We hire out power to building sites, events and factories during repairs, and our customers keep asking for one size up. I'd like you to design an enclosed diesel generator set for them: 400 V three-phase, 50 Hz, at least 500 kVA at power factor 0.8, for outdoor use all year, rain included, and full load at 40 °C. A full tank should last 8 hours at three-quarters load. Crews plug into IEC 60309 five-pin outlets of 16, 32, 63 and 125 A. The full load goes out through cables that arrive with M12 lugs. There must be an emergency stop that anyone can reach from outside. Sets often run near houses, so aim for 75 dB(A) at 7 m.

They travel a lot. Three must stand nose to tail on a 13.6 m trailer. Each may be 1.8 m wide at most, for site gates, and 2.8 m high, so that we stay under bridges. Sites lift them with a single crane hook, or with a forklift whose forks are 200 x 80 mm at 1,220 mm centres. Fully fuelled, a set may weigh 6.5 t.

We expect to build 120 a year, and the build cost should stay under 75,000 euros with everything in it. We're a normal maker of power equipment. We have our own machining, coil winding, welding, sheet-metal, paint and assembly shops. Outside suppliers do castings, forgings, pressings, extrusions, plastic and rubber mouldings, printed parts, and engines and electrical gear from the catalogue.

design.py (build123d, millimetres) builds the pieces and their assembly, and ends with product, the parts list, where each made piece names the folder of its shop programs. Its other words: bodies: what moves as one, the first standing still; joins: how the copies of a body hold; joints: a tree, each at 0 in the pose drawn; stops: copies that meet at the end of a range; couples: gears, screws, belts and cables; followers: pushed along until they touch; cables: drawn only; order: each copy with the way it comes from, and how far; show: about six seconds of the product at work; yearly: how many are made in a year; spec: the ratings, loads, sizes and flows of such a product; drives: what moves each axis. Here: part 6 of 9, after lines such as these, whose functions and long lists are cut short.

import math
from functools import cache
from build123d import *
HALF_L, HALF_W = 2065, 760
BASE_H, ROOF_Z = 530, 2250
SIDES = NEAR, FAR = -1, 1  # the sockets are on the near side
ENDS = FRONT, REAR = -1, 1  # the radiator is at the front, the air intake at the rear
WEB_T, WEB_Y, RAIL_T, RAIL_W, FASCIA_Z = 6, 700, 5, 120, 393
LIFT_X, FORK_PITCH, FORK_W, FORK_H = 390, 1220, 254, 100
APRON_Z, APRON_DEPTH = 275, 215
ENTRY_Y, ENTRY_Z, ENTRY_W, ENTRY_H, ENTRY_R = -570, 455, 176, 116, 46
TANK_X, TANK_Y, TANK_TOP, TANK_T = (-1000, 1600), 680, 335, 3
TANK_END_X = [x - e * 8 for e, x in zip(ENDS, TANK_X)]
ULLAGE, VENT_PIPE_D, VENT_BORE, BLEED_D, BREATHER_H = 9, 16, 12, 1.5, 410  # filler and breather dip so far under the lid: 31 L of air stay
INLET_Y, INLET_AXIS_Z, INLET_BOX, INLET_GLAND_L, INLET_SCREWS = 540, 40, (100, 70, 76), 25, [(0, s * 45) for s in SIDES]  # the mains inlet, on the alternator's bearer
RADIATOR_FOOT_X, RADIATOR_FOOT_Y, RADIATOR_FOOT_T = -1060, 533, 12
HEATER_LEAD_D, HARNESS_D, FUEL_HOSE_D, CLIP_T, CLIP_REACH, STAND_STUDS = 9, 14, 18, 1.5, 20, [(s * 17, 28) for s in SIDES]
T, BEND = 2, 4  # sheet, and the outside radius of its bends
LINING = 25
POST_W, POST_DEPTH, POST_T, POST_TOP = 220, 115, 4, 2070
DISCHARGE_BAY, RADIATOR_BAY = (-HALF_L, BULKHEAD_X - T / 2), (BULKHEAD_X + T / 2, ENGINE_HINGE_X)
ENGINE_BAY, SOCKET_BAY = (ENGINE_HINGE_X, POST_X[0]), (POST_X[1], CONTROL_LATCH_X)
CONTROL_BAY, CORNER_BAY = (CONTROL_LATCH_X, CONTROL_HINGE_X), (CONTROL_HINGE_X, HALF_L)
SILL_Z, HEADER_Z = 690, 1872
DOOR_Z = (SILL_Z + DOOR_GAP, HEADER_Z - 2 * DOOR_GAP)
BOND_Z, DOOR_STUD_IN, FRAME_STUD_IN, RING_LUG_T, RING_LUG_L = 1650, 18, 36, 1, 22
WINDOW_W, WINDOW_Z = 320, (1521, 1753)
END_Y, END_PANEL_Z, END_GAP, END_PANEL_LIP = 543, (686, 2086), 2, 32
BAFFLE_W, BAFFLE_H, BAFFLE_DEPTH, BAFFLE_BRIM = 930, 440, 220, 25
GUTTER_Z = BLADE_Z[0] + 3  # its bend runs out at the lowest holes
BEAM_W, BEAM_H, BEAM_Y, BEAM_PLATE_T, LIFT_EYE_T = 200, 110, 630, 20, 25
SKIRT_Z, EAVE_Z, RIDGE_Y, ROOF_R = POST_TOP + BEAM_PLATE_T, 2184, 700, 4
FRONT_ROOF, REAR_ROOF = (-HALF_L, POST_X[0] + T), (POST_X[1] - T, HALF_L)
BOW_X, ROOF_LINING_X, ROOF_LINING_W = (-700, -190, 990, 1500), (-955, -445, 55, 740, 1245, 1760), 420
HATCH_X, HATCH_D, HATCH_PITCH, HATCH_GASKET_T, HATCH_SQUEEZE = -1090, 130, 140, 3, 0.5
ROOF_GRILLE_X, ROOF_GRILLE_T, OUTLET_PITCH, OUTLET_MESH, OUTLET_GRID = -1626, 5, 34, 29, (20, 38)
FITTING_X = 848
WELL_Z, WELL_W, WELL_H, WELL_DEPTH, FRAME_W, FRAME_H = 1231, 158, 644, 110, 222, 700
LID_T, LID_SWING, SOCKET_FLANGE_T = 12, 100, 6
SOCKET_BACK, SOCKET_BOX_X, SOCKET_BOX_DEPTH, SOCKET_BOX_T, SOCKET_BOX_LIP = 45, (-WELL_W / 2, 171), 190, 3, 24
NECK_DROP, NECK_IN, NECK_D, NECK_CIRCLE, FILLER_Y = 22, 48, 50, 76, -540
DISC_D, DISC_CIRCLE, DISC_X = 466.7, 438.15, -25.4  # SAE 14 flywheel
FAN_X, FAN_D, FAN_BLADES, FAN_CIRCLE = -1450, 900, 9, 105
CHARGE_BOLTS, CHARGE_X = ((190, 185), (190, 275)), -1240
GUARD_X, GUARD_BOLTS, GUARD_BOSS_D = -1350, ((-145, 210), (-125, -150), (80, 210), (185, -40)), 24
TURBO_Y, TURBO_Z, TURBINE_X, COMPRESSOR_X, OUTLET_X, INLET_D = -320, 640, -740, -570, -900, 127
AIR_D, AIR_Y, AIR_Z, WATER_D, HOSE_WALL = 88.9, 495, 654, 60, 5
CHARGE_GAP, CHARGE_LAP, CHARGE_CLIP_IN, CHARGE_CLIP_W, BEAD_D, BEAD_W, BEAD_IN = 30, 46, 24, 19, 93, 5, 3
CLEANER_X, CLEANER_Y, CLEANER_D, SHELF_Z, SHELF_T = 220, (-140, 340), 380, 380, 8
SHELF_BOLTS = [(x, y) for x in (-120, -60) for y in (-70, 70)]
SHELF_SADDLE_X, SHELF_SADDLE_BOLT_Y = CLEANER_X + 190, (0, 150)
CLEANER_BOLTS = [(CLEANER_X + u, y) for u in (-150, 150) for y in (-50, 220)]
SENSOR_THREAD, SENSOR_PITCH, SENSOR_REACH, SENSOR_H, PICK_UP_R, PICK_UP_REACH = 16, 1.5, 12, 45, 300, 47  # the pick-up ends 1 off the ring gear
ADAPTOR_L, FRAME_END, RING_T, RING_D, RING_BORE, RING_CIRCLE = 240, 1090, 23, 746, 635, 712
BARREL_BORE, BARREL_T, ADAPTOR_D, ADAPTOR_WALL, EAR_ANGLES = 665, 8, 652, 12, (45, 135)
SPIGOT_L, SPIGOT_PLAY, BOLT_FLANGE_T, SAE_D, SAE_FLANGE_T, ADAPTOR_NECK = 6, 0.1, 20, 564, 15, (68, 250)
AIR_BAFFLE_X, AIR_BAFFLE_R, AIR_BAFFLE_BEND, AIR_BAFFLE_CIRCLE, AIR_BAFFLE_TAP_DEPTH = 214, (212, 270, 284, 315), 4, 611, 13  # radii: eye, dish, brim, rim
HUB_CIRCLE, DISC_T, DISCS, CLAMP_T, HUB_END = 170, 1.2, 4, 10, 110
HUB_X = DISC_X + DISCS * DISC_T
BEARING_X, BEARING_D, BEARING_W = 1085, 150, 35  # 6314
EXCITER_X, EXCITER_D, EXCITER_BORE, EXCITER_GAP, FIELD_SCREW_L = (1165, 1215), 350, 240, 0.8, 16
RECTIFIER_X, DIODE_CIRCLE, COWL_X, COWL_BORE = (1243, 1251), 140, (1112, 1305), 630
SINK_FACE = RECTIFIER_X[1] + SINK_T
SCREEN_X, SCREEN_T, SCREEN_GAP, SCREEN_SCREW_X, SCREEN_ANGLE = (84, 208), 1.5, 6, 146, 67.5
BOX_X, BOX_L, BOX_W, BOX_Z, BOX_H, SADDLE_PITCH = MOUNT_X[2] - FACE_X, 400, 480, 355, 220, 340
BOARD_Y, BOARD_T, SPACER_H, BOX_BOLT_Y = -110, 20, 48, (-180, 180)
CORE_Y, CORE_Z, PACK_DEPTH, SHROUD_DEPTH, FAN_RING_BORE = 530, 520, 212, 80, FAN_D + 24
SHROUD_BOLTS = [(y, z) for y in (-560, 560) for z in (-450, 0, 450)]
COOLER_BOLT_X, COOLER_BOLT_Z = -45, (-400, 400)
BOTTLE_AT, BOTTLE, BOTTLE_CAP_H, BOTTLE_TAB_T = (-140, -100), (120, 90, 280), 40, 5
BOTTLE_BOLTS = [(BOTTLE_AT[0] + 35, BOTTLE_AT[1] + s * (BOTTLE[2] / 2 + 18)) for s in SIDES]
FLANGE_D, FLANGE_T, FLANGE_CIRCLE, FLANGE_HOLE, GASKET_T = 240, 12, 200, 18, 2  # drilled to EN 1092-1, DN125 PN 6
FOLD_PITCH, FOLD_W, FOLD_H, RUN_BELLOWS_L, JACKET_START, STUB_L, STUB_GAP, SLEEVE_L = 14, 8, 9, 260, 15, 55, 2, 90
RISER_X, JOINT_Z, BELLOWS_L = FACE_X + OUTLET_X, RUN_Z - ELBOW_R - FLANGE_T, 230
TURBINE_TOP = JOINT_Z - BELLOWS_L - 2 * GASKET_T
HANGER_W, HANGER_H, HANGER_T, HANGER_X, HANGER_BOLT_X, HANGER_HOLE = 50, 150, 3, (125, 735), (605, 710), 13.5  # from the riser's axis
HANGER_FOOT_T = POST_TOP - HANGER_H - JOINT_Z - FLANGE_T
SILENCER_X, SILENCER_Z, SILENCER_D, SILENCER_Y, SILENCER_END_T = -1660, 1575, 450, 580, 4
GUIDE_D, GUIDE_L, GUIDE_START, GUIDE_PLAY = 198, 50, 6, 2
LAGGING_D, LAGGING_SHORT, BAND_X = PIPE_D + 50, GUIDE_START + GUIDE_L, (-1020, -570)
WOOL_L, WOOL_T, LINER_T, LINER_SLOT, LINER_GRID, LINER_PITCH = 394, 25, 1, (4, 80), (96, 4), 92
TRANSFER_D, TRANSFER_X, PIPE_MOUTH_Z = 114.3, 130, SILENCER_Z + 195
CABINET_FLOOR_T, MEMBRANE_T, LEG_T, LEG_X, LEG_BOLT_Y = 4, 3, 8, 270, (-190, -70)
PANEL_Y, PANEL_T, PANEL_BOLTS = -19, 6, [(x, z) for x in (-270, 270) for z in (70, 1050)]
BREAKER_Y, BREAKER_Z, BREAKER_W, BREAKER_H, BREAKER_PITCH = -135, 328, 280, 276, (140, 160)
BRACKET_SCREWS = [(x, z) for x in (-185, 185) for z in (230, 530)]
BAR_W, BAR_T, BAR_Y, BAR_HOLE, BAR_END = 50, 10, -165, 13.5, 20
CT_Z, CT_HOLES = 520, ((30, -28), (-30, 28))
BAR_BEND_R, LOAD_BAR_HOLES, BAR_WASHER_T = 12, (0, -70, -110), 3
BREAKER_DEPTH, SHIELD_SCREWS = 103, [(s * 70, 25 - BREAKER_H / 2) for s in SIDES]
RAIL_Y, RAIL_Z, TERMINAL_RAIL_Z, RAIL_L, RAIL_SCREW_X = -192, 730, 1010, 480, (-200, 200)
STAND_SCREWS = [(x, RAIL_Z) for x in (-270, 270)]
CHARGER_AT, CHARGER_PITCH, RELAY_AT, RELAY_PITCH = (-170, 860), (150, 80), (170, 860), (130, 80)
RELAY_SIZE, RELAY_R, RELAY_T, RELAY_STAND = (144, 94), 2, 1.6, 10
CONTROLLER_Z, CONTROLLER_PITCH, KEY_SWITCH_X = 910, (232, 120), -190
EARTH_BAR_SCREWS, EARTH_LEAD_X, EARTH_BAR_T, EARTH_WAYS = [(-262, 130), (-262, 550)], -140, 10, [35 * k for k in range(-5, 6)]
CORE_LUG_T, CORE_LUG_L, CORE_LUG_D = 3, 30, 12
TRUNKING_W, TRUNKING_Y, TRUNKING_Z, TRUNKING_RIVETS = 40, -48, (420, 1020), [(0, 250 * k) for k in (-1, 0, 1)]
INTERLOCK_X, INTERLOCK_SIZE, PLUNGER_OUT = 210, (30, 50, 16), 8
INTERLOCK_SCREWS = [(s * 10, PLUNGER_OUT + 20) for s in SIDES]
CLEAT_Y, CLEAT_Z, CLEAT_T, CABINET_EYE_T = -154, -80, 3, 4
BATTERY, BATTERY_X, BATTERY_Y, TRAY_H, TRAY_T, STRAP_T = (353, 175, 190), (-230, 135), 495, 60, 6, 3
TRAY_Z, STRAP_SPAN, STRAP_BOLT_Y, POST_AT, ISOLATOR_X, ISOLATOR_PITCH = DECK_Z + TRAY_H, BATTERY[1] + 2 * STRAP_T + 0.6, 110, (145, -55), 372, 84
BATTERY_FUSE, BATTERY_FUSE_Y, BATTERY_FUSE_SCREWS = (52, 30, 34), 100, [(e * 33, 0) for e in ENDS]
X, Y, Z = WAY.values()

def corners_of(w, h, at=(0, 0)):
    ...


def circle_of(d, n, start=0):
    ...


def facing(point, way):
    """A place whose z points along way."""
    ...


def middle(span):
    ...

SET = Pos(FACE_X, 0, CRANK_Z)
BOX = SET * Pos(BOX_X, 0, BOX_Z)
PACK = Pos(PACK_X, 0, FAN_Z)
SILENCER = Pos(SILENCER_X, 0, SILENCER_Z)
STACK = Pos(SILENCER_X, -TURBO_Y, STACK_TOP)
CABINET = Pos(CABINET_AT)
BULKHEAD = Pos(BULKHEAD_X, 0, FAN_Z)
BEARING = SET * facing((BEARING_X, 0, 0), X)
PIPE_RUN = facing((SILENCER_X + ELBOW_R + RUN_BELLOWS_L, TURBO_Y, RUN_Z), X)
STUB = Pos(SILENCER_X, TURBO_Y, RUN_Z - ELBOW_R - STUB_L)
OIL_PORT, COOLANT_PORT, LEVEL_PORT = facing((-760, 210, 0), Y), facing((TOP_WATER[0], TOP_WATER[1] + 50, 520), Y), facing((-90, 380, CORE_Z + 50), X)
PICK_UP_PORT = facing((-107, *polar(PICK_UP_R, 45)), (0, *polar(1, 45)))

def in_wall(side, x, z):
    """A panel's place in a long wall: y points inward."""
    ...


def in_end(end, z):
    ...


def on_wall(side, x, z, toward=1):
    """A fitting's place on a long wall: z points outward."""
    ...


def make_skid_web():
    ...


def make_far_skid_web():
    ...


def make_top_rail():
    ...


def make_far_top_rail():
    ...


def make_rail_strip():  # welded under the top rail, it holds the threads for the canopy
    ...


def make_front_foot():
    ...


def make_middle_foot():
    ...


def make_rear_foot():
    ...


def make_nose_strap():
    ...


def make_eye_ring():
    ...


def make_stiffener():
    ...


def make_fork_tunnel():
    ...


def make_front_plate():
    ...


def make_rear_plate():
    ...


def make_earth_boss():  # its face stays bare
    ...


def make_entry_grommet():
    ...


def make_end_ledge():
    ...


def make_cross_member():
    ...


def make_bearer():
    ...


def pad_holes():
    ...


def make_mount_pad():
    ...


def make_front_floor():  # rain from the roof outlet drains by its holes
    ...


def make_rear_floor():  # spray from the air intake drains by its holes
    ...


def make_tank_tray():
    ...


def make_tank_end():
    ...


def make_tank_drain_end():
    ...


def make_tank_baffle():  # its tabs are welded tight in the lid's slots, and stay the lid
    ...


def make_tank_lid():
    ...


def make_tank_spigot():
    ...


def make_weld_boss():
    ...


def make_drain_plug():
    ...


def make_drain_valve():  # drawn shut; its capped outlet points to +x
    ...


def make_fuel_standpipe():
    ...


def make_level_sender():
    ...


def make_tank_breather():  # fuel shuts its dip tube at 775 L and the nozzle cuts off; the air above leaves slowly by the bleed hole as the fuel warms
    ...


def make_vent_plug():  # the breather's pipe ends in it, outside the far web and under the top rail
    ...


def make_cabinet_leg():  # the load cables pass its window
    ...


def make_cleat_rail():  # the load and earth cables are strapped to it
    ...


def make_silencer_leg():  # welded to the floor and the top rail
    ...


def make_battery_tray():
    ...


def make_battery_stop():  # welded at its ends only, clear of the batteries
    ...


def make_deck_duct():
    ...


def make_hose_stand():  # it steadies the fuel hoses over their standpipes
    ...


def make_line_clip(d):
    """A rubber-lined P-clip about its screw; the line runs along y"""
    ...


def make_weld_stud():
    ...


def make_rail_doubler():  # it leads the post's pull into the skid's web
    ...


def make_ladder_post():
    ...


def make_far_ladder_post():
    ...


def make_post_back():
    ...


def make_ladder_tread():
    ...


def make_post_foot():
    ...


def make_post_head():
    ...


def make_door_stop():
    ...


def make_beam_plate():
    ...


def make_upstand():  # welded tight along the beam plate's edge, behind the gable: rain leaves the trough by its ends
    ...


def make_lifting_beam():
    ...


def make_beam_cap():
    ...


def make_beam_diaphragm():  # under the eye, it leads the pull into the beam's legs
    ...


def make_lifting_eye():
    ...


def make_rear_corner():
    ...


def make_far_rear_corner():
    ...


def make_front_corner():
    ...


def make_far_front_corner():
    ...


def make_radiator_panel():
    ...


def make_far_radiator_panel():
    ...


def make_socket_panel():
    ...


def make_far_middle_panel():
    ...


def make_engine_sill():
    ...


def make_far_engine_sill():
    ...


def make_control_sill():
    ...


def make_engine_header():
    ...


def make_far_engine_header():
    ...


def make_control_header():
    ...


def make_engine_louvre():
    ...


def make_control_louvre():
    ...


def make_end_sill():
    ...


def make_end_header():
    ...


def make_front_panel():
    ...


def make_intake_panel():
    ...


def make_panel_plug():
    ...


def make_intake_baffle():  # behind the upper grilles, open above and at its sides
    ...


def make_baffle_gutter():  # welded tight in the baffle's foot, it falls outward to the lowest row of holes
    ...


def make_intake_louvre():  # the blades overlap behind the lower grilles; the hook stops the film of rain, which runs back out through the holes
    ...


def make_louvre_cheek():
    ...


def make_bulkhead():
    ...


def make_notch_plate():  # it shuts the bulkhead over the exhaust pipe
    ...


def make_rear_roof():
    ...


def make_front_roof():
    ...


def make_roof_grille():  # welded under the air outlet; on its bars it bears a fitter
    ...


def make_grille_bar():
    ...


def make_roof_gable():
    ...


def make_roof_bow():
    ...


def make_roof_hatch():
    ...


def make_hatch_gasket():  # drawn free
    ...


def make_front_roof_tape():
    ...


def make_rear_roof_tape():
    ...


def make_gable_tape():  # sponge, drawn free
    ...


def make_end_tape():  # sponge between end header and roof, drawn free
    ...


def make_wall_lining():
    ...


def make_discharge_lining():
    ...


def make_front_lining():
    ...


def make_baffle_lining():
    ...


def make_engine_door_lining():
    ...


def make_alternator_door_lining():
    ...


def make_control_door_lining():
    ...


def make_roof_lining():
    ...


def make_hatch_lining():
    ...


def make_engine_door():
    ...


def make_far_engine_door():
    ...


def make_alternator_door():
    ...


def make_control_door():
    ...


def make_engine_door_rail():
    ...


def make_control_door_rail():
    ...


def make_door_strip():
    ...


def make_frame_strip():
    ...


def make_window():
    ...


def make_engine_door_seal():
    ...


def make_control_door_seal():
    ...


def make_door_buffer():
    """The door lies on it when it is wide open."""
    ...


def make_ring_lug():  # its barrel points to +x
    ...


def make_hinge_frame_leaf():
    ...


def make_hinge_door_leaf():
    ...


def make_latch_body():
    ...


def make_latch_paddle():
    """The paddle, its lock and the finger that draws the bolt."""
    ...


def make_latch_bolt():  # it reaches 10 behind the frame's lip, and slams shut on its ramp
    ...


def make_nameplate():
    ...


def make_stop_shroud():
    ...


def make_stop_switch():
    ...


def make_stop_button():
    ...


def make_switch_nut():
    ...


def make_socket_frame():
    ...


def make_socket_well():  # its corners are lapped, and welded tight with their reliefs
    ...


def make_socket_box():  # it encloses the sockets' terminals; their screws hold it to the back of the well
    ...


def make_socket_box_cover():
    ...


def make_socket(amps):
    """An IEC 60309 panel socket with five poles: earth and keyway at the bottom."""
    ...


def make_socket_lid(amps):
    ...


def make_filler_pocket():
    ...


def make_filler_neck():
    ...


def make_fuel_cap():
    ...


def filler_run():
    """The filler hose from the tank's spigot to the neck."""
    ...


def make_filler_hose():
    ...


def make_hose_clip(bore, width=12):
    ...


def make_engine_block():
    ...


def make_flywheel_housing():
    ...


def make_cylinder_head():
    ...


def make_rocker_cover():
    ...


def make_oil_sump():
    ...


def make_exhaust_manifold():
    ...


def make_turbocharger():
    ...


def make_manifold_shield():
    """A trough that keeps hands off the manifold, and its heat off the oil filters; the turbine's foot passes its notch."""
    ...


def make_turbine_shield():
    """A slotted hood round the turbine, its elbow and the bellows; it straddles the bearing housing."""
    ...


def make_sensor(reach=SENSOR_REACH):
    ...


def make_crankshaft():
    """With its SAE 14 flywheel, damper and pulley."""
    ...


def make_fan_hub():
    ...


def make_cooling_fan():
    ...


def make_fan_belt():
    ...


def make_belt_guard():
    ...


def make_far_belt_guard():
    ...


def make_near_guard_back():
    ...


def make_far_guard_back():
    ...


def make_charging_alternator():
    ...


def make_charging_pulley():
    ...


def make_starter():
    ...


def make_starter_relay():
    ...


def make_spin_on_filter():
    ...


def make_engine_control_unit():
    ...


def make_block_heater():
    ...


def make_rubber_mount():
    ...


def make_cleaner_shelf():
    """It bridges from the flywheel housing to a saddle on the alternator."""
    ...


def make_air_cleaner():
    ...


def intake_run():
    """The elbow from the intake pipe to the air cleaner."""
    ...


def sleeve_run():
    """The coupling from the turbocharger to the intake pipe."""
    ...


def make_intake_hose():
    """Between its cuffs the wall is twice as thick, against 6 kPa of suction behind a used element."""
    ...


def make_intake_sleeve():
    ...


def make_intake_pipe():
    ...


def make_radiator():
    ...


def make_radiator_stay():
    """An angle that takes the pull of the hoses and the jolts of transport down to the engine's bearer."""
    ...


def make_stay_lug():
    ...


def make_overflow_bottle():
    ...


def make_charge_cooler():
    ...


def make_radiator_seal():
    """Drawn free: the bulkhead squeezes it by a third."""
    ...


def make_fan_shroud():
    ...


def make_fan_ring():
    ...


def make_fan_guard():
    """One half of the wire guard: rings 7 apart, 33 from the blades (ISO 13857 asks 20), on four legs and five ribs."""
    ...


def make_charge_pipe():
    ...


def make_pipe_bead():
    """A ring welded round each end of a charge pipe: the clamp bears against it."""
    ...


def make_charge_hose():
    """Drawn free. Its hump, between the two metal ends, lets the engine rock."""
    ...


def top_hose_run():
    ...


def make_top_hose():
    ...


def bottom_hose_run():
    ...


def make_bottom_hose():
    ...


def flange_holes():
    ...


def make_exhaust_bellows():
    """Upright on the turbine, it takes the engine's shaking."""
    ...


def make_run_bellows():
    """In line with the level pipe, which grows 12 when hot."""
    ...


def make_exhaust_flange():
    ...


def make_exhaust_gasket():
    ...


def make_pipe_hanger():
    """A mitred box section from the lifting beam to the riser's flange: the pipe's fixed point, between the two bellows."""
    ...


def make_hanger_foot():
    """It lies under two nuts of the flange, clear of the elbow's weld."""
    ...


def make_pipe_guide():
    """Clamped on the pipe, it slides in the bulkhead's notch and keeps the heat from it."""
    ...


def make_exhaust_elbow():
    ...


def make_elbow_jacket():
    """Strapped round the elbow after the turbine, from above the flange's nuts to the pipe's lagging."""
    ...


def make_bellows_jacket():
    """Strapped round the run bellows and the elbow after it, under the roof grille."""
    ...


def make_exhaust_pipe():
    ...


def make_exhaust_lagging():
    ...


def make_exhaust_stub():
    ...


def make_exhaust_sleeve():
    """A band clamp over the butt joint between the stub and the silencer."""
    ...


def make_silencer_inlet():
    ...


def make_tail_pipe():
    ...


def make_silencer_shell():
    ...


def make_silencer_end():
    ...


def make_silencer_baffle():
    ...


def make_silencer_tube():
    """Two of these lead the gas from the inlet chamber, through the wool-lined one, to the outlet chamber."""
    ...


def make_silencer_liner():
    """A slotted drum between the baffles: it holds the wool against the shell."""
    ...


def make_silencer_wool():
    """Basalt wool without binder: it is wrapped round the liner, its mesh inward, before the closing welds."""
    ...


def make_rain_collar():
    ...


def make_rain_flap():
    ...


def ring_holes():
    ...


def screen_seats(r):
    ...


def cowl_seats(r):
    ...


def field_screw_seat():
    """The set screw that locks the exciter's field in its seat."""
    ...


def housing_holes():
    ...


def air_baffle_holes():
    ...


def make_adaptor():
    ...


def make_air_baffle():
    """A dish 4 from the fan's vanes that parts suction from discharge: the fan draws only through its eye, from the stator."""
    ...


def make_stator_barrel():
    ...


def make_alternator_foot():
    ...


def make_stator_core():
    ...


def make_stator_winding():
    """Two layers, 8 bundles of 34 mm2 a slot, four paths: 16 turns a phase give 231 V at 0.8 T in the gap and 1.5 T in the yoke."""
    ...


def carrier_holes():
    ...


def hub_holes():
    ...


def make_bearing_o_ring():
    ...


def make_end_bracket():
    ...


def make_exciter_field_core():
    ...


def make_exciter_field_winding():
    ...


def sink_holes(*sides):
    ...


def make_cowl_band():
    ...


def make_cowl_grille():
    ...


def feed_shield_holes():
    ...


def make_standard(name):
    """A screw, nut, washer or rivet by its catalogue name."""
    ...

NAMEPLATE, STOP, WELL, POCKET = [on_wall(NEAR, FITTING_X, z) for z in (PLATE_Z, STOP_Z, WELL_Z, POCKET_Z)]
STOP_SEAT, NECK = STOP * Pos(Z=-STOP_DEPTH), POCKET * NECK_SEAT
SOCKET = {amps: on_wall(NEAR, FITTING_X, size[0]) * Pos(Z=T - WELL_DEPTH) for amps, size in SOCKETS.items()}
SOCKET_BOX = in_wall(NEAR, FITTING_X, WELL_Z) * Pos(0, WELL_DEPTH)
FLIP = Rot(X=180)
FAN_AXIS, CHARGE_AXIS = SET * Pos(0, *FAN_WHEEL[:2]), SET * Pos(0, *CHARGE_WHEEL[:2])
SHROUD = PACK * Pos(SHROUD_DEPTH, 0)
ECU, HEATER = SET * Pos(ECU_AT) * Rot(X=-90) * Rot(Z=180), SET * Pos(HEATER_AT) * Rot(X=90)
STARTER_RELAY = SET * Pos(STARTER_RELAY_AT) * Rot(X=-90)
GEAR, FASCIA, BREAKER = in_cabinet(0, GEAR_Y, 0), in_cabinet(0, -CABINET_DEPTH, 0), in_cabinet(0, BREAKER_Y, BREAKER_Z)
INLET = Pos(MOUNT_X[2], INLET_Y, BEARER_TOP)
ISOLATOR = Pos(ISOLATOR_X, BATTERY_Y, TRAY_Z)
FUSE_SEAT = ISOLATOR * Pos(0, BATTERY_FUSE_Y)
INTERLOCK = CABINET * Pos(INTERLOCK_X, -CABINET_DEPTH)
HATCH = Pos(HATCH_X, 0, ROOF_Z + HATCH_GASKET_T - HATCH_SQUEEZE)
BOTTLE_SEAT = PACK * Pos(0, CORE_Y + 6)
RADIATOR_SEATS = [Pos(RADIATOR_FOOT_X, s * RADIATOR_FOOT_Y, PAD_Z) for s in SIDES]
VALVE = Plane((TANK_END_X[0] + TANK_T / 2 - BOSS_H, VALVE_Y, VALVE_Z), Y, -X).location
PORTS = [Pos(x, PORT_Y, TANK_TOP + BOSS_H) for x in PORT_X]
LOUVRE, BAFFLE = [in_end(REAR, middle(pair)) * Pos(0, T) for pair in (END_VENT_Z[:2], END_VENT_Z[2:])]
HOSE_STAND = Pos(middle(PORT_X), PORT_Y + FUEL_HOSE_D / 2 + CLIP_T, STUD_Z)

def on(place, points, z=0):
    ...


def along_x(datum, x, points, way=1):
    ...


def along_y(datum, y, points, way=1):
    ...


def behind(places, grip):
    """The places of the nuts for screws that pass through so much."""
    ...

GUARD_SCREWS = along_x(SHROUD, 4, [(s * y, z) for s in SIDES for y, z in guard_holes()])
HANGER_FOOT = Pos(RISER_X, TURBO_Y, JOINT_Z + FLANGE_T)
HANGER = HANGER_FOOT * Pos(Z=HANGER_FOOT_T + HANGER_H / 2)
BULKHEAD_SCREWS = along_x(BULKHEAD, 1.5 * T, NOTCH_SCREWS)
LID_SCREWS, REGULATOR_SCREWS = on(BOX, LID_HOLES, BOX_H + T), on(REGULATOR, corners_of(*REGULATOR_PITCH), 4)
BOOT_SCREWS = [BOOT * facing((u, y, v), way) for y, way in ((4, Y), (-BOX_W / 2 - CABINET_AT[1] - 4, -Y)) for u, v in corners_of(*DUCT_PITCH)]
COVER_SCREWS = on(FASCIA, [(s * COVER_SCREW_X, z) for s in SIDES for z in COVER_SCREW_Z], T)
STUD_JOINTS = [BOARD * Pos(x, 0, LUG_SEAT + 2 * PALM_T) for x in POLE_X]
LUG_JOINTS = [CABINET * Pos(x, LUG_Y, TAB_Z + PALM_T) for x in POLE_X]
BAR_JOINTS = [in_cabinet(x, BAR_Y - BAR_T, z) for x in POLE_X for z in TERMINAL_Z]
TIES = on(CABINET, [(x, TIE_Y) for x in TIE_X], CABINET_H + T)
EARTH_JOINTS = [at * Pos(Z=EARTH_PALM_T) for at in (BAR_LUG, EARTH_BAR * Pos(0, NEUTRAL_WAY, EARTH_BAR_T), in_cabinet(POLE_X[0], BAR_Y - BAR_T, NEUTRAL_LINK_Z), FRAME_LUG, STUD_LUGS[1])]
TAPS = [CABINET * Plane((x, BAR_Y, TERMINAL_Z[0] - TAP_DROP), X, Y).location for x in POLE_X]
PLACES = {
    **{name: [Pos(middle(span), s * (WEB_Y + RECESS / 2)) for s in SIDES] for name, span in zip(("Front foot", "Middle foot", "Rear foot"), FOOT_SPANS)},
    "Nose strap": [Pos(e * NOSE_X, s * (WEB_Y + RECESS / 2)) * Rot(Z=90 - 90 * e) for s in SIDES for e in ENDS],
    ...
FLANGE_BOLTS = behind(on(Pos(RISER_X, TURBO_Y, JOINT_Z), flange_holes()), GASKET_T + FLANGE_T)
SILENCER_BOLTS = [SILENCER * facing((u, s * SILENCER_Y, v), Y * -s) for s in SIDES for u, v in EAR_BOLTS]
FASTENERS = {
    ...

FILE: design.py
    "Bottle bolt": ("ISO4017 M8x16", along_y(BOTTLE_SEAT, BOTTLE_TAB_T, BOTTLE_BOLTS)),
    "Trunking rivet": ("RIVET 3x4", [at for duct in PLACES["Trunking"] for at in on(duct, TRUNKING_RIVETS, T)]),
    "Interlock screw": ("ISO7045 M4x20", on(INTERLOCK, INTERLOCK_SCREWS, INTERLOCK_SIZE[2])),
    "Shelf bolt": ("ISO4017 M10x25", on(SET, SHELF_BOLTS, SHELF_Z + SHELF_T)),
    "Saddle bolt": ("ISO4017 M8x20", on(SET, [(SHELF_SADDLE_X, y) for y in SHELF_SADDLE_BOLT_Y], SHELF_Z + SHELF_T)),
    "Cleaner bolt": ("ISO4017 M8x16", on(SET, CLEANER_BOLTS, SHELF_Z + SHELF_T + 8)),
    "Radiator bolt": ("ISO4017 M12x25", [at for seat in RADIATOR_SEATS for at in on(seat, pad_holes(), RADIATOR_FOOT_T)]),
    "Cooler bolt": ("ISO4017 M10x25", [PACK * facing((COOLER_BOLT_X, s * (CORE_Y + 6), z), Y * s) for s in SIDES for z in COOLER_BOLT_Z]),
    "Shroud bolt": ("ISO4017 M8x16", along_x(PACK, T, SHROUD_BOLTS)),
    "Guard screw": ("ISO7380 M6x12", GUARD_SCREWS),
    "Turbine bolt": ("DIN6921 M16x30", on(Pos(RISER_X, TURBO_Y, TURBINE_TOP + GASKET_T + FLANGE_T), flange_holes())),
    "Flange bolt": ("ISO4017 M16x50", FLANGE_BOLTS[:-2]),
    "Long flange bolt": ("ISO4017 M16x60", FLANGE_BOLTS[-2:]),
    "Flange nut": ("DIN6923 M16", behind(FLANGE_BOLTS[:-2], 2 * FLANGE_T + GASKET_T) + behind(FLANGE_BOLTS[-2:], 2 * FLANGE_T + GASKET_T + HANGER_FOOT_T)),
    "Hanger bolt": ("ISO4017 M12x25", behind(on(HANGER, [(x, 0) for x in HANGER_BOLT_X], HANGER_H / 2), HANGER_T)),
    "Notch screw": ("ISO7045 M5x10", BULKHEAD_SCREWS),
    "Silencer bolt": ("ISO4017 M12x25", SILENCER_BOLTS),
    "Silencer nut": ("DIN6923 M12", behind(SILENCER_BOLTS, SILENCER_END_T + POST_T)),
    "Housing bolt": ("ISO4017 M10x35", along_x(SET, SAE_FLANGE_T, housing_holes())),
    "Disc bolt": ("ISO4017 M12x25", along_x(SET, HUB_X, circle_of(DISC_CIRCLE, 8))),
    "Hub bolt": ("ISO4017 M16x45", along_x(SET, DISC_X - CLAMP_T, hub_holes(), -1)),
    "Frame bolt": ("ISO4017 M12x40", along_x(SET, ADAPTOR_L - BOLT_FLANGE_T, ring_holes(), -1) + along_x(SET, FRAME_END + BOLT_FLANGE_T, ring_holes())),
    "Carrier screw": ("ISO4762 M6x16", along_x(SET, RECTIFIER_X[1], carrier_holes())),
    "Sink screw": ("ISO7045 M4x16", [SET * facing((SINK_FACE + (z < 0), y, z), X) for y, z in sink_holes(*SIDES)]),
    "Screen screw": ("ISO7380 M6x12", [SET * at for at in screen_seats(ADAPTOR_D / 2 + SCREEN_T)]),
    "Air baffle screw": ("ISO7380 M6x12", along_x(SET, ADAPTOR_L + SPIGOT_L + T, air_baffle_holes())),
    "Cowl screw": ("ISO7380 M6x12", [SET * at for at in cowl_seats(COWL_BORE / 2 + T)]),
    "Field screw": (f"ISO4026 M8x{FIELD_SCREW_L}", [SET * field_screw_seat()]),
    "Box bolt": ("ISO4017 M8x16", on(BOX, [(e * SADDLE_PITCH / 2, y) for e in ENDS for y in BOX_BOLT_Y], T)),
    "Board bolt": ("ISO4017 M8x90", [at * Pos(Z=SPACER_H + BOARD_T) for at in PLACES["Board spacer"]]),
    "Terminal nut": ("ISO4032 M12", [at * Pos(Z=BAR_WASHER_T) for at in STUD_JOINTS]),
    "Regulator screw": ("ISO7045 M5x10", REGULATOR_SCREWS),
    "Lid screw": ("ISO7045 M5x10", LID_SCREWS),
    "Boot screw": ("ISO7045 M5x10", BOOT_SCREWS),
    "Cabinet bolt": ("ISO4017 M8x12", on(CABINET, [(e * LEG_X, y) for e in ENDS for y in LEG_BOLT_Y])),
    "Plate bolt": ("ISO4017 M8x16", on(GEAR, PANEL_BOLTS)),
    "Bracket screw": ("ISO7380 M6x12", on(GEAR, BRACKET_SCREWS, PANEL_T)),
    "Earth bar screw": ("ISO7380 M6x16", on(GEAR, EARTH_BAR_SCREWS, EARTH_BAR_T)),
    "Earth lug bolt": ("ISO4017 M12x20", [at * Pos(Z=BAR_WASHER_T) for at in EARTH_JOINTS[:-1]]),
    "Tap bolt": ("DIN6921 M8x16", [at * Pos(Z=2 * CORE_LUG_T) for at in TAPS]),
    "Sense screw": ("ISO7380 M6x10", [at * Pos(Z=RING_LUG_T) for at in PLACES["Sense lug"]]),
    "Earth core bolt": ("ISO4017 M8x12", [at * Pos(Z=CORE_LUG_T) for at in PLACES["Earth core lug"][:-1]]),
    "Tie screw": ("ISO7380 M6x12", [at * Pos(Z=T) for at in TIES]),
    "Stand screw": ("ISO7380 M6x12", on(GEAR, STAND_SCREWS, T)),
    "Breaker screw": ("ISO4762 M6x60", on(BREAKER, corners_of(*BREAKER_PITCH), 50)),
    "Bar bolt": ("ISO4017 M12x30", [at * Pos(Z=BAR_WASHER_T) for at in BAR_JOINTS]),
    "Lug bolt": ("ISO4017 M12x40", [at * Pos(Z=BAR_WASHER_T) for at in LUG_JOINTS]),
    "Lug nut": ("ISO4032 M12", behind(PLACES["Flexible link"], BAR_T)),
    "Shield screw": ("ISO7045 M4x8", on(BREAKER, SHIELD_SCREWS + feed_shield_holes(), BREAKER_DEPTH + T)),
    "Inlet screw": ("ISO7045 M5x12", on(INLET, INLET_SCREWS, SOCKET_FLANGE_T)),
    "Transformer screw": ("ISO7045 M4x8", [at for place in PLACES["Current transformer"] for at in on(place, CT_HOLES, 4)]),
    "Gear screw": ("ISO7045 M5x10", [rail * Pos(x, 0, 1) for rail in PLACES["DIN rail"] for x in RAIL_SCREW_X] + on(GEAR, corners_of(*CHARGER_PITCH, CHARGER_AT), 4)),
    "Relay screw": ("ISO7045 M4x16", [at * Pos(Z=RELAY_STAND + RELAY_T) for at in PLACES["Relay spacer"]]),
    "Cover screw": ("ISO7045 M5x10", COVER_SCREWS),
    "Controller screw": ("ISO7045 M4x8", behind(on(FASCIA, corners_of(*CONTROLLER_PITCH, (0, CONTROLLER_Z))), 0)),
    "Strap bolt": ("ISO4017 M6x10", [at * Pos(0, s * STRAP_BOLT_Y, STRAP_T) for at in PLACES["Battery"] for s in SIDES]),
    "Isolator screw": ("ISO7045 M5x12", on(ISOLATOR, [(0, s * ISOLATOR_PITCH / 2) for s in SIDES], 6)),
    "Holder screw": ("ISO7045 M5x10", on(FUSE_SEAT, BATTERY_FUSE_SCREWS, 4)),
}
# A standard part that serves in several places is one piece: its uses, in the order of its copies
SHARED = {
    "Hex bolt M8x16": ("Belt guard bolt", "Guard back bolt", "Heat shield bolt", "Bottle bolt", "Cleaner bolt", "Shroud bolt", "Box bolt", "Plate bolt"),
    "Hex bolt M8x20": ("Accessory bolt", "Saddle bolt"),
    "Hex bolt M8x12": ("Cabinet bolt", "Earth core bolt"),
    "Hex bolt M10x25": ("Shelf bolt", "Cooler bolt", "Fan bolt"),
    "Hex bolt M12x20": ("Mount bolt", "Earth lug bolt"),
    "Hex bolt M12x25": ("Radiator bolt", "Disc bolt", "Hanger bolt"),
    "Hex nut M6": ("Bond nut", "Clip nut"),
    "Serrated bolt M16": ("Beam bolt", "Machine bolt"),
    "Serrated bolt M8": ("Foot bolt", "Seam bolt", "Tap bolt"),
    "Serrated nut M8": ("Seam nut", "Ladder nut", "Box earth nut"),
    "Serrated nut M12": ("Earth lock nut", "Silencer nut"),
    "Terminal nut M12": ("Terminal nut", "Lug nut"),
    "Pan screw M4x8": ("Shield screw", "Transformer screw", "Controller screw"),
    "Pan screw M5x10": ("Notch screw", "Gear screw", "Cover screw", "Holder screw"),
    "Pan screw M5x12": ("Socket screw", "Neck screw", "Inlet screw", "Isolator screw"),
    "Locked pan screw M4": ("Sink screw", "Relay screw"),
    "Locked pan screw M5": ("Regulator screw", "Lid screw", "Boot screw"),
    "Stainless pan screw M5": ("Hatch screw", "Fitting screw"),
    "Button screw M6": ("Sense screw", "Clip screw"),
    "Locked button screw M6": ("Guard screw", "Screen screw", "Air baffle screw", "Cowl screw", "Bracket screw", "Tie screw", "Stand screw"),
    "Stainless button screw M6": ("Gable screw", "Panel screw"),
    "Hinge screw M6": ("Door screw", "Hinge screw"),
}
USES = {use: piece for piece, uses in SHARED.items() for use in uses}
FASTENERS |= {piece: (FASTENERS[uses[0]][0], [at for use in uses for at in FASTENERS[use][1]]) for piece, uses in SHARED.items()}
PLACES |= {name: places for name, (_, places) in FASTENERS.items()}


def placed(name, piece):
    return [at * piece for at in PLACES[name]]


def fasteners(name):
    return placed(name, make_standard(FASTENERS[name][0]))


if __name__ == "__main__":
    assembly = Compound(children=[
        # Skid, tank and lifting frame
        Pos(0, NEAR * (WEB_Y - WEB_T / 2)) * make_skid_web(),  # Skid web-1
        Pos(0, FAR * (WEB_Y - WEB_T / 2)) * make_far_skid_web(),  # Far skid web-1
        in_wall(NEAR, 0, BASE_H) * make_top_rail(),  # Top rail-1
        in_wall(FAR, 0, BASE_H) * make_far_top_rail(),  # Far top rail-1
        *placed("Front foot", make_front_foot()),  # Front foot
        *placed("Middle foot", make_middle_foot()),  # Middle foot
        *placed("Rear foot", make_rear_foot()),  # Rear foot
        *placed("Nose strap", make_nose_strap()),  # Nose strap
        *placed("Eye ring", make_eye_ring()),  # Eye ring
        *placed("Stiffener", make_stiffener()),  # Stiffener
        *placed("Fork tunnel", make_fork_tunnel()),  # Fork tunnel
        in_end(FRONT, APRON_Z) * make_front_plate(),  # Front plate-1

        in_end(REAR, APRON_Z) * make_rear_plate(),  # Rear plate-1
        in_end(REAR, ENTRY_Z) * Pos(ENTRY_Y, 0) * make_entry_grommet(),  # Entry grommet-1
        *placed("End ledge", make_end_ledge()),  # End ledge
        *placed("Cross member", make_cross_member()),  # Cross member
        *placed("Bearer", make_bearer()),  # Bearer
        *placed("Mount pad", make_mount_pad()),  # Mount pad
        Pos(TANK_X[0], 0, TANK_TOP) * make_front_floor(),  # Front floor-1
        Pos(TANK_X[1], 0, TANK_TOP) * make_rear_floor(),  # Rear floor-1
        Pos(Z=FORK_H) * make_tank_tray(),  # Tank tray-1
        Pos(TANK_END_X[0], 0, FORK_H) * make_tank_drain_end(),  # Tank drain end-1
        Pos(TANK_END_X[1], 0, FORK_H) * make_tank_end(),  # Tank end-1
        *placed("Tank baffle", make_tank_baffle()),  # Tank baffle
        Pos(Z=TANK_TOP) * make_tank_lid(),  # Tank lid-1
        Pos(FITTING_X, FILLER_Y, TANK_TOP - ULLAGE) * make_tank_spigot(),  # Tank spigot-1
        *placed("Weld boss", make_weld_boss()),  # Weld boss
        *placed("Drain plug", make_drain_plug()),  # Drain plug
        *placed("Vent plug", make_vent_plug()),  # Vent plug
        VALVE * make_drain_valve(),  # Drain valve-1
        *placed("Fuel standpipe", make_fuel_standpipe()),  # Fuel standpipe
        PORTS[2] * make_level_sender(),  # Level sender-1
        PORTS[3] * make_tank_breather(),  # Tank breather-1
        *placed("Cabinet leg", make_cabinet_leg()),  # Cabinet leg
        CABINET * Pos(0, CLEAT_Y, CLEAT_Z) * make_cleat_rail(),  # Cleat rail-1
        *placed("Stay lug", make_stay_lug()),  # Stay lug
        *placed("Silencer leg", make_silencer_leg()),  # Silencer leg
        Pos(0, BATTERY_Y, TRAY_Z) * make_battery_tray(),  # Battery tray-1
        *placed("Battery stop", make_battery_stop()),  # Battery stop
        *placed("Deck duct", make_deck_duct()),  # Deck duct
        HOSE_STAND * make_hose_stand(),  # Hose stand-1
        *placed("Weld stud", make_weld_stud()),  # Weld stud
        *placed("Heater lead clip", make_line_clip(HEATER_LEAD_D)),  # Heater lead clip
        *placed("Harness clip", make_line_clip(HARNESS_D)),  # Harness clip
        *placed("Fuel hose clip", make_line_clip(FUEL_HOSE_D)),  # Fuel hose clip
        *placed("Rail strip", make_rail_strip()),  # Rail strip
        *placed("Rail doubler", make_rail_doubler()),  # Rail doubler
        in_wall(NEAR, LIFT_X, BASE_H) * make_ladder_post(),  # Ladder post-1
        in_wall(FAR, LIFT_X, BASE_H) * make_far_ladder_post(),  # Far ladder post-1
        *placed("Post back", make_post_back()),  # Post back
        *placed("Post foot", make_post_foot()),  # Post foot
        *placed("Post head", make_post_head()),  # Post head
        *placed("Ladder tread", make_ladder_tread()),  # Ladder tread
        *placed("Door stop", make_door_stop()),  # Door stop
        Pos(LIFT_X, 0, POST_TOP) * make_beam_plate(),  # Beam plate-1
        Pos(LIFT_X, 0, SKIRT_Z) * make_lifting_beam(),  # Lifting beam-1
        *placed("Beam cap", make_beam_cap()),  # Beam cap
        *placed("Upstand", make_upstand()),  # Upstand
        Pos(LIFT_X, 0, SKIRT_Z) * make_beam_diaphragm(),  # Beam diaphragm-1
        Pos(LIFT_X, 0, SKIRT_Z + BEAM_H) * make_lifting_eye(),  # Lifting eye-1
        *fasteners("Hex nut M6"),  # Hex nut M6
        *fasteners("Post bolt"),  # Post bolt
        *fasteners("Post nut"),  # Post nut
        *fasteners("Serrated bolt M16"),  # Serrated bolt M16
        *fasteners("Earth stud"),  # Earth stud
        *placed("Earth boss", make_earth_boss()),  # Earth boss
        *fasteners("Serrated nut M12"),  # Serrated nut M12
        *fasteners("Earth stud washer"),  # Earth stud washer
        *fasteners("Earth nut"),  # Earth nut
        # Walls
        in_wall(NEAR, HALF_L, BASE_H) * make_rear_corner(),  # Rear corner-1
        in_wall(FAR, HALF_L, BASE_H) * make_far_rear_corner(),  # Far rear corner-1
        in_wall(NEAR, -HALF_L, BASE_H) * make_front_corner(),  # Front corner-1
        in_wall(FAR, -HALF_L, BASE_H) * make_far_front_corner(),  # Far front corner-1
        in_wall(NEAR, middle(RADIATOR_BAY), BASE_H) * make_radiator_panel(),  # Radiator panel-1
        in_wall(FAR, middle(RADIATOR_BAY), BASE_H) * make_far_radiator_panel(),  # Far radiator panel-1
        in_wall(NEAR, middle(SOCKET_BAY), BASE_H) * make_socket_panel(),  # Socket panel-1
        in_wall(FAR, middle(SOCKET_BAY), BASE_H) * make_far_middle_panel(),  # Far middle panel-1
        in_wall(NEAR, middle(ENGINE_BAY), BASE_H) * make_engine_sill(),  # Engine sill-1
        in_wall(FAR, middle(ENGINE_BAY), BASE_H) * make_far_engine_sill(),  # Far engine sill-1
        in_wall(NEAR, middle(ENGINE_BAY), HEADER_Z) * make_engine_header(),  # Engine header-1
        in_wall(FAR, middle(ENGINE_BAY), HEADER_Z) * make_far_engine_header(),  # Far engine header-1
        *placed("Control sill", make_control_sill()),  # Control sill
        *placed("Control header", make_control_header()),  # Control header
        *placed("Engine louvre", make_engine_louvre()),  # Engine louvre
        *placed("Control louvre", make_control_louvre()),  # Control louvre
        *placed("End sill", make_end_sill()),  # End sill
        *placed("End header", make_end_header()),  # End header
        in_end(FRONT, END_PANEL_Z[0]) * make_front_panel(),  # Front panel-1
        in_end(FRONT, END_PANEL_Z[0]) * make_front_lining(),  # Front lining-1
        in_end(REAR, END_PANEL_Z[0]) * make_intake_panel(),  # Intake panel-1
        BAFFLE * make_intake_baffle(),  # Intake baffle-1
        BAFFLE * Pos(Z=GUTTER_Z) * make_baffle_gutter(),  # Baffle gutter-1
        BAFFLE * Pos(0, BAFFLE_DEPTH - 2 * T - LINING) * make_baffle_lining(),  # Baffle lining-1
        *placed("Intake louvre", make_intake_louvre()),  # Intake louvre
        *placed("Louvre cheek", make_louvre_cheek()),  # Louvre cheek
        *placed("Panel plug", make_panel_plug()),  # Panel plug
        *placed("Wall lining", make_wall_lining()),  # Wall lining
        *placed("Discharge lining", make_discharge_lining()),  # Discharge lining
        BULKHEAD * make_bulkhead(),  # Bulkhead-1
        BULKHEAD * make_notch_plate(),  # Notch plate-1
        *fasteners("Clinch nut"),  # Clinch nut
        *fasteners("Clinch nut M5"),  # Clinch nut M5
        *fasteners("Clinch nut M4"),  # Clinch nut M4
        *fasteners("Serrated bolt M8"),  # Serrated bolt M8
        *fasteners("Serrated nut M8"),  # Serrated nut M8
        # Roof
        Pos(middle(FRONT_ROOF), 0, ROOF_Z) * make_front_roof(),  # Front roof-1
        Pos(middle(REAR_ROOF), 0, ROOF_Z) * make_rear_roof(),  # Rear roof-1
        Pos(ROOF_GRILLE_X, 0, ROOF_Z - T) * make_roof_grille(),  # Roof grille-1
        *placed("Grille bar", make_grille_bar()),  # Grille bar
        Pos(HATCH_X, 0, ROOF_Z) * make_hatch_gasket(),  # Hatch gasket-1
        HATCH * make_roof_hatch(),  # Roof hatch-1
        Pos(ROOF_LINING_X[0], 0, ROOF_Z - T - LINING) * make_hatch_lining(),  # Hatch lining-1
        *placed("Roof gable", make_roof_gable()),  # Roof gable
        *placed("Roof bow", make_roof_bow()),  # Roof bow
        *placed("Roof lining", make_roof_lining()),  # Roof lining
        *placed("Front roof tape", make_front_roof_tape()),  # Front roof tape
        *placed("Rear roof tape", make_rear_roof_tape()),  # Rear roof tape
        *placed("Gable tape", make_gable_tape()),  # Gable tape
        *placed("End tape", make_end_tape()),  # End tape
        *fasteners("Roof screw"),  # Roof screw
        *fasteners("Stainless button screw M6"),  # Stainless button screw M6
        *fasteners("Stainless pan screw M5"),  # Stainless pan screw M5
        # Doors
        in_wall(NEAR, middle(ENGINE_BAY), middle(DOOR_Z)) * make_engine_door(),  # Engine door-1
        in_wall(FAR, middle(ENGINE_BAY), middle(DOOR_Z)) * make_far_engine_door(),  # Far engine door-1
        in_wall(NEAR, middle(CONTROL_BAY), middle(DOOR_Z)) * make_control_door(),  # Control door-1
        in_wall(FAR, middle(CONTROL_BAY), middle(DOOR_Z)) * make_alternator_door(),  # Alternator door-1
        in_wall(NEAR, middle(CONTROL_BAY), middle(DOOR_Z)) * make_control_door_lining(),  # Control door lining-1
        in_wall(FAR, middle(CONTROL_BAY), middle(DOOR_Z)) * make_alternator_door_lining(),  # Alternator door lining-1
        on_wall(NEAR, middle(CONTROL_BAY), middle(WINDOW_Z)) * Pos(Z=-T) * FLIP * make_window(),  # Window-1
        *placed("Engine door lining", make_engine_door_lining()),  # Engine door lining
        *placed("Engine door rail", make_engine_door_rail()),  # Engine door rail
        *placed("Control door rail", make_control_door_rail()),  # Control door rail
        *placed("Door strip", make_door_strip()),  # Door strip
        *placed("Frame strip", make_frame_strip()),  # Frame strip
        *placed("Engine door seal", make_engine_door_seal()),  # Engine door seal
        *placed("Control door seal", make_control_door_seal()),  # Control door seal
        *placed("Hinge frame leaf", make_hinge_frame_leaf()),  # Hinge frame leaf
        *placed("Hinge door leaf", make_hinge_door_leaf()),  # Hinge door leaf
        *placed("Latch body", make_latch_body()),  # Latch body
        *placed("Latch paddle", make_latch_paddle()),  # Latch paddle
        *placed("Latch bolt", make_latch_bolt()),  # Latch bolt
        *placed("Door buffer", make_door_buffer()),  # Door buffer
        *placed("Bond lug", make_ring_lug()),  # Bond lug
        *fasteners("Bond stud"),  # Bond stud
        *fasteners("Hinge screw M6"),  # Hinge screw M6
        *fasteners("Latch screw"),  # Latch screw
        # Fittings of the socket panel
        NAMEPLATE * make_nameplate(),  # Nameplate-1
        STOP * make_stop_shroud(),  # Stop shroud-1
        STOP_SEAT * make_stop_switch(),  # Stop switch-1
        STOP_SEAT * make_stop_button(),  # Stop button-1
        *placed("Switch nut", make_switch_nut()),  # Switch nut
        WELL * make_socket_frame(),  # Socket frame-1
        WELL * Pos(Z=-WELL_DEPTH) * make_socket_well(),  # Socket well-1
        SOCKET_BOX * make_socket_box(),  # Socket box-1
        SOCKET_BOX * Pos(0, SOCKET_BOX_DEPTH) * make_socket_box_cover(),  # Socket box cover-1
        SOCKET[16] * make_socket(16),  # Socket 16 A-1
        SOCKET[16] * make_socket_lid(16),  # Socket lid 16 A-1
        SOCKET[32] * make_socket(32),  # Socket 32 A-1
        SOCKET[32] * make_socket_lid(32),  # Socket lid 32 A-1
        SOCKET[63] * make_socket(63),  # Socket 63 A-1
        SOCKET[63] * make_socket_lid(63),  # Socket lid 63 A-1
        SOCKET[125] * make_socket(125),  # Socket 125 A-1
        SOCKET[125] * make_socket_lid(125),  # Socket lid 125 A-1
        POCKET * make_filler_pocket(),  # Filler pocket-1
        NECK * make_filler_neck(),  # Filler neck-1
        NECK * make_fuel_cap(),  # Fuel cap-1
        Pos(filler_run()[0]) * make_filler_hose(),  # Filler hose-1
        *placed("Filler clip", make_hose_clip(NECK_D)),  # Filler clip
        *fasteners("Nameplate rivet"),  # Nameplate rivet
        *fasteners("Socket box screw"),  # Socket box screw
        *fasteners("Box earth stud"),  # Box earth stud
        *fasteners("Pan screw M5x10"),  # Pan screw M5x10
        *fasteners("Pan screw M5x12"),  # Pan screw M5x12
        *fasteners("Neck nut"),  # Neck nut
        # Engine
        *placed("Rubber mount", make_rubber_mount()),  # Rubber mount
        SET * make_engine_block(),  # Engine block-1
        SET * make_flywheel_housing(),  # Flywheel housing-1
        SET * make_cylinder_head(),  # Cylinder head-1
        SET * make_rocker_cover(),  # Rocker cover-1
        SET * make_oil_sump(),  # Oil sump-1
        SET * make_exhaust_manifold(),  # Exhaust manifold-1
        SET * make_turbocharger(),  # Turbocharger-1
        SET * make_crankshaft(),  # Crankshaft-1
        SET * make_manifold_shield(),  # Manifold shield-1
        SET * make_turbine_shield(),  # Turbine shield-1
        SET * make_fan_belt(),  # Fan belt-1
        SET * make_charging_alternator(),  # Charging alternator-1
        SET * make_starter(),  # Starter-1
        STARTER_RELAY * make_starter_relay(),  # Starter relay-1
        CHARGE_AXIS * make_charging_pulley(),  # Charging pulley-1
        FAN_AXIS * make_fan_hub(),  # Fan hub-1
        FAN_AXIS * Pos(FAN_X, 0) * make_cooling_fan(),  # Cooling fan-1
        SET * Pos(GUARD_X, 0) * make_belt_guard(),  # Belt guard-1
        SET * Pos(GUARD_X, 0) * make_far_belt_guard(),  # Far belt guard-1
        SET * Pos(CHARGE_X, 0) * make_near_guard_back(),  # Near guard back-1
        SET * Pos(CHARGE_X, 0) * make_far_guard_back(),  # Far guard back-1
        ECU * make_engine_control_unit(),  # Engine control unit-1
        HEATER * make_block_heater(),  # Block heater-1
        SET * OIL_PORT * make_sensor(),  # Oil pressure sensor-1
        SET * COOLANT_PORT * make_sensor(),  # Coolant sensor-1
        SET * PICK_UP_PORT * make_sensor(PICK_UP_REACH),  # Speed sensor-1
        *placed("Oil filter", make_spin_on_filter()),  # Oil filter
        *placed("Fuel filter", make_spin_on_filter()),  # Fuel filter
        SET * Pos(Z=SHELF_Z) * make_cleaner_shelf(),  # Cleaner shelf-1
        SET * Pos(CLEANER_X, 0, TURBO_Z) * make_air_cleaner(),  # Air cleaner-1
        Pos(intake_run()[0]) * make_intake_hose(),  # Intake hose-1
        SET * Pos(0, TURBO_Y, TURBO_Z) * make_intake_pipe(),  # Intake pipe-1
        Pos(sleeve_run()[0]) * make_intake_sleeve(),  # Intake sleeve-1
        *placed("Intake clip", make_hose_clip(INLET_D)),  # Intake clip
        *fasteners("Hex bolt M12x20"),  # Hex bolt M12x20
        *fasteners("Starter bolt"),  # Starter bolt
        *fasteners("Charging bolt"),  # Charging bolt
        *fasteners("Hex bolt M8x20"),  # Hex bolt M8x20
        *fasteners("Hex bolt M8x16"),  # Hex bolt M8x16
        *fasteners("Hex bolt M10x25"),  # Hex bolt M10x25
        # Cooling
        PACK * make_radiator(),  # Radiator-1
        PACK * make_charge_cooler(),  # Charge cooler-1
        PACK * Pos(-PACK_DEPTH, 0) * make_radiator_seal(),  # Radiator seal-1
        PACK * LEVEL_PORT * make_sensor(),  # Coolant level sensor-1
        BOTTLE_SEAT * make_overflow_bottle(),  # Overflow bottle-1
        SHROUD * make_fan_shroud(),  # Fan shroud-1
        SHROUD * make_fan_ring(),  # Fan ring-1
        Pos(top_hose_run()[0]) * make_top_hose(),  # Top hose-1
        Pos(bottom_hose_run()[0]) * make_bottom_hose(),  # Bottom hose-1
        *placed("Radiator stay", make_radiator_stay()),  # Radiator stay
        *placed("Fan guard", make_fan_guard()),  # Fan guard
        *placed("Charge pipe", make_charge_pipe()),  # Charge pipe
        *placed("Pipe bead", make_pipe_bead()),  # Pipe bead
        *placed("Charge hose", make_charge_hose()),  # Charge hose
        *placed("Charge clip", make_hose_clip(AIR_D, CHARGE_CLIP_W)),  # Charge clip
        *placed("Coolant clip", make_hose_clip(WATER_D)),  # Coolant clip
        *fasteners("Hex bolt M12x25"),  # Hex bolt M12x25
        *fasteners("Stay bolt"),  # Stay bolt
        *fasteners("Locked button screw M6"),  # Locked button screw M6
        # Exhaust
        Pos(RISER_X, TURBO_Y, TURBINE_TOP + GASKET_T) * make_exhaust_bellows(),  # Exhaust bellows-1
        PIPE_RUN * make_exhaust_pipe(),  # Exhaust pipe-1
        PIPE_RUN * Pos(Z=LAGGING_SHORT) * make_exhaust_lagging(),  # Exhaust lagging-1
        HANGER * make_pipe_hanger(),  # Pipe hanger-1
        HANGER_FOOT * make_hanger_foot(),  # Hanger foot-1
        PIPE_RUN * Pos(Z=GUIDE_START) * make_pipe_guide(),  # Pipe guide-1
        PLACES["Exhaust elbow"][1] * make_bellows_jacket(),  # Bellows jacket-1
        Pos(RISER_X, TURBO_Y, JOINT_Z) * make_exhaust_flange(),  # Exhaust flange-1
        PLACES["Exhaust elbow"][0] * make_elbow_jacket(),  # Elbow jacket-1
        PIPE_RUN * Pos(Z=-RUN_BELLOWS_L) * make_run_bellows(),  # Run bellows-1
        STUB * make_exhaust_stub(),  # Exhaust stub-1
        STUB * Pos(Z=-STUB_GAP / 2) * make_exhaust_sleeve(),  # Exhaust sleeve-1
        *placed("Exhaust elbow", make_exhaust_elbow()),  # Exhaust elbow
        *placed("Exhaust gasket", make_exhaust_gasket()),  # Exhaust gasket
        *placed("Lagging band", make_hose_clip(LAGGING_D - 2 * HOSE_WALL)),  # Lagging band
        SILENCER * make_silencer_shell(),  # Silencer shell-1
        SILENCER * Rot(X=90) * Pos(Z=-WOOL_L / 2) * make_silencer_wool(),  # Silencer wool-1
        SILENCER * Rot(X=90) * make_silencer_liner(),  # Silencer liner-1
        *placed("Silencer end", make_silencer_end()),  # Silencer end
        *placed("Silencer baffle", make_silencer_baffle()),  # Silencer baffle
        *placed("Silencer tube", make_silencer_tube()),  # Silencer tube
        Pos(SILENCER_X, TURBO_Y, PIPE_MOUTH_Z) * make_silencer_inlet(),  # Silencer inlet-1
        Pos(SILENCER_X, -TURBO_Y, PIPE_MOUTH_Z) * make_tail_pipe(),  # Tail pipe-1
        STACK * make_rain_collar(),  # Rain collar-1
        STACK * make_rain_flap(),  # Rain flap-1
        *fasteners("Turbine bolt"),  # Turbine bolt
        *fasteners("Flange bolt"),  # Flange bolt
        *fasteners("Long flange bolt"),  # Long flange bolt
        *fasteners("Flange nut"),  # Flange nut
        *fasteners("Silencer bolt"),  # Silencer bolt
        # Alternator's frame and stator
        SET * make_adaptor(),  # Adaptor-1
        SET * make_stator_barrel(),  # Stator barrel-1
        SET * make_stator_core(),  # Stator core-1
        SET * make_stator_winding(),  # Stator winding-1
        SET * make_end_bracket(),  # End bracket-1
        SET * make_exciter_field_core(),  # Exciter field core-1
        SET * make_exciter_field_winding(),  # Exciter field winding-1
        SET * make_cowl_band(),  # Cowl band-1
        SET * Pos(COWL_X[1], 0) * make_cowl_grille(),  # Cowl grille-1
        SET * facing((AIR_BAFFLE_X, 0, 0), X) * make_air_baffle(),  # Air baffle-1
        *placed("Alternator foot", make_alternator_foot()),  # Alternator foot
        BEARING * Pos(Z=BEARING_W / 2) * make_bearing_o_ring(),  # Bearing O-ring-1
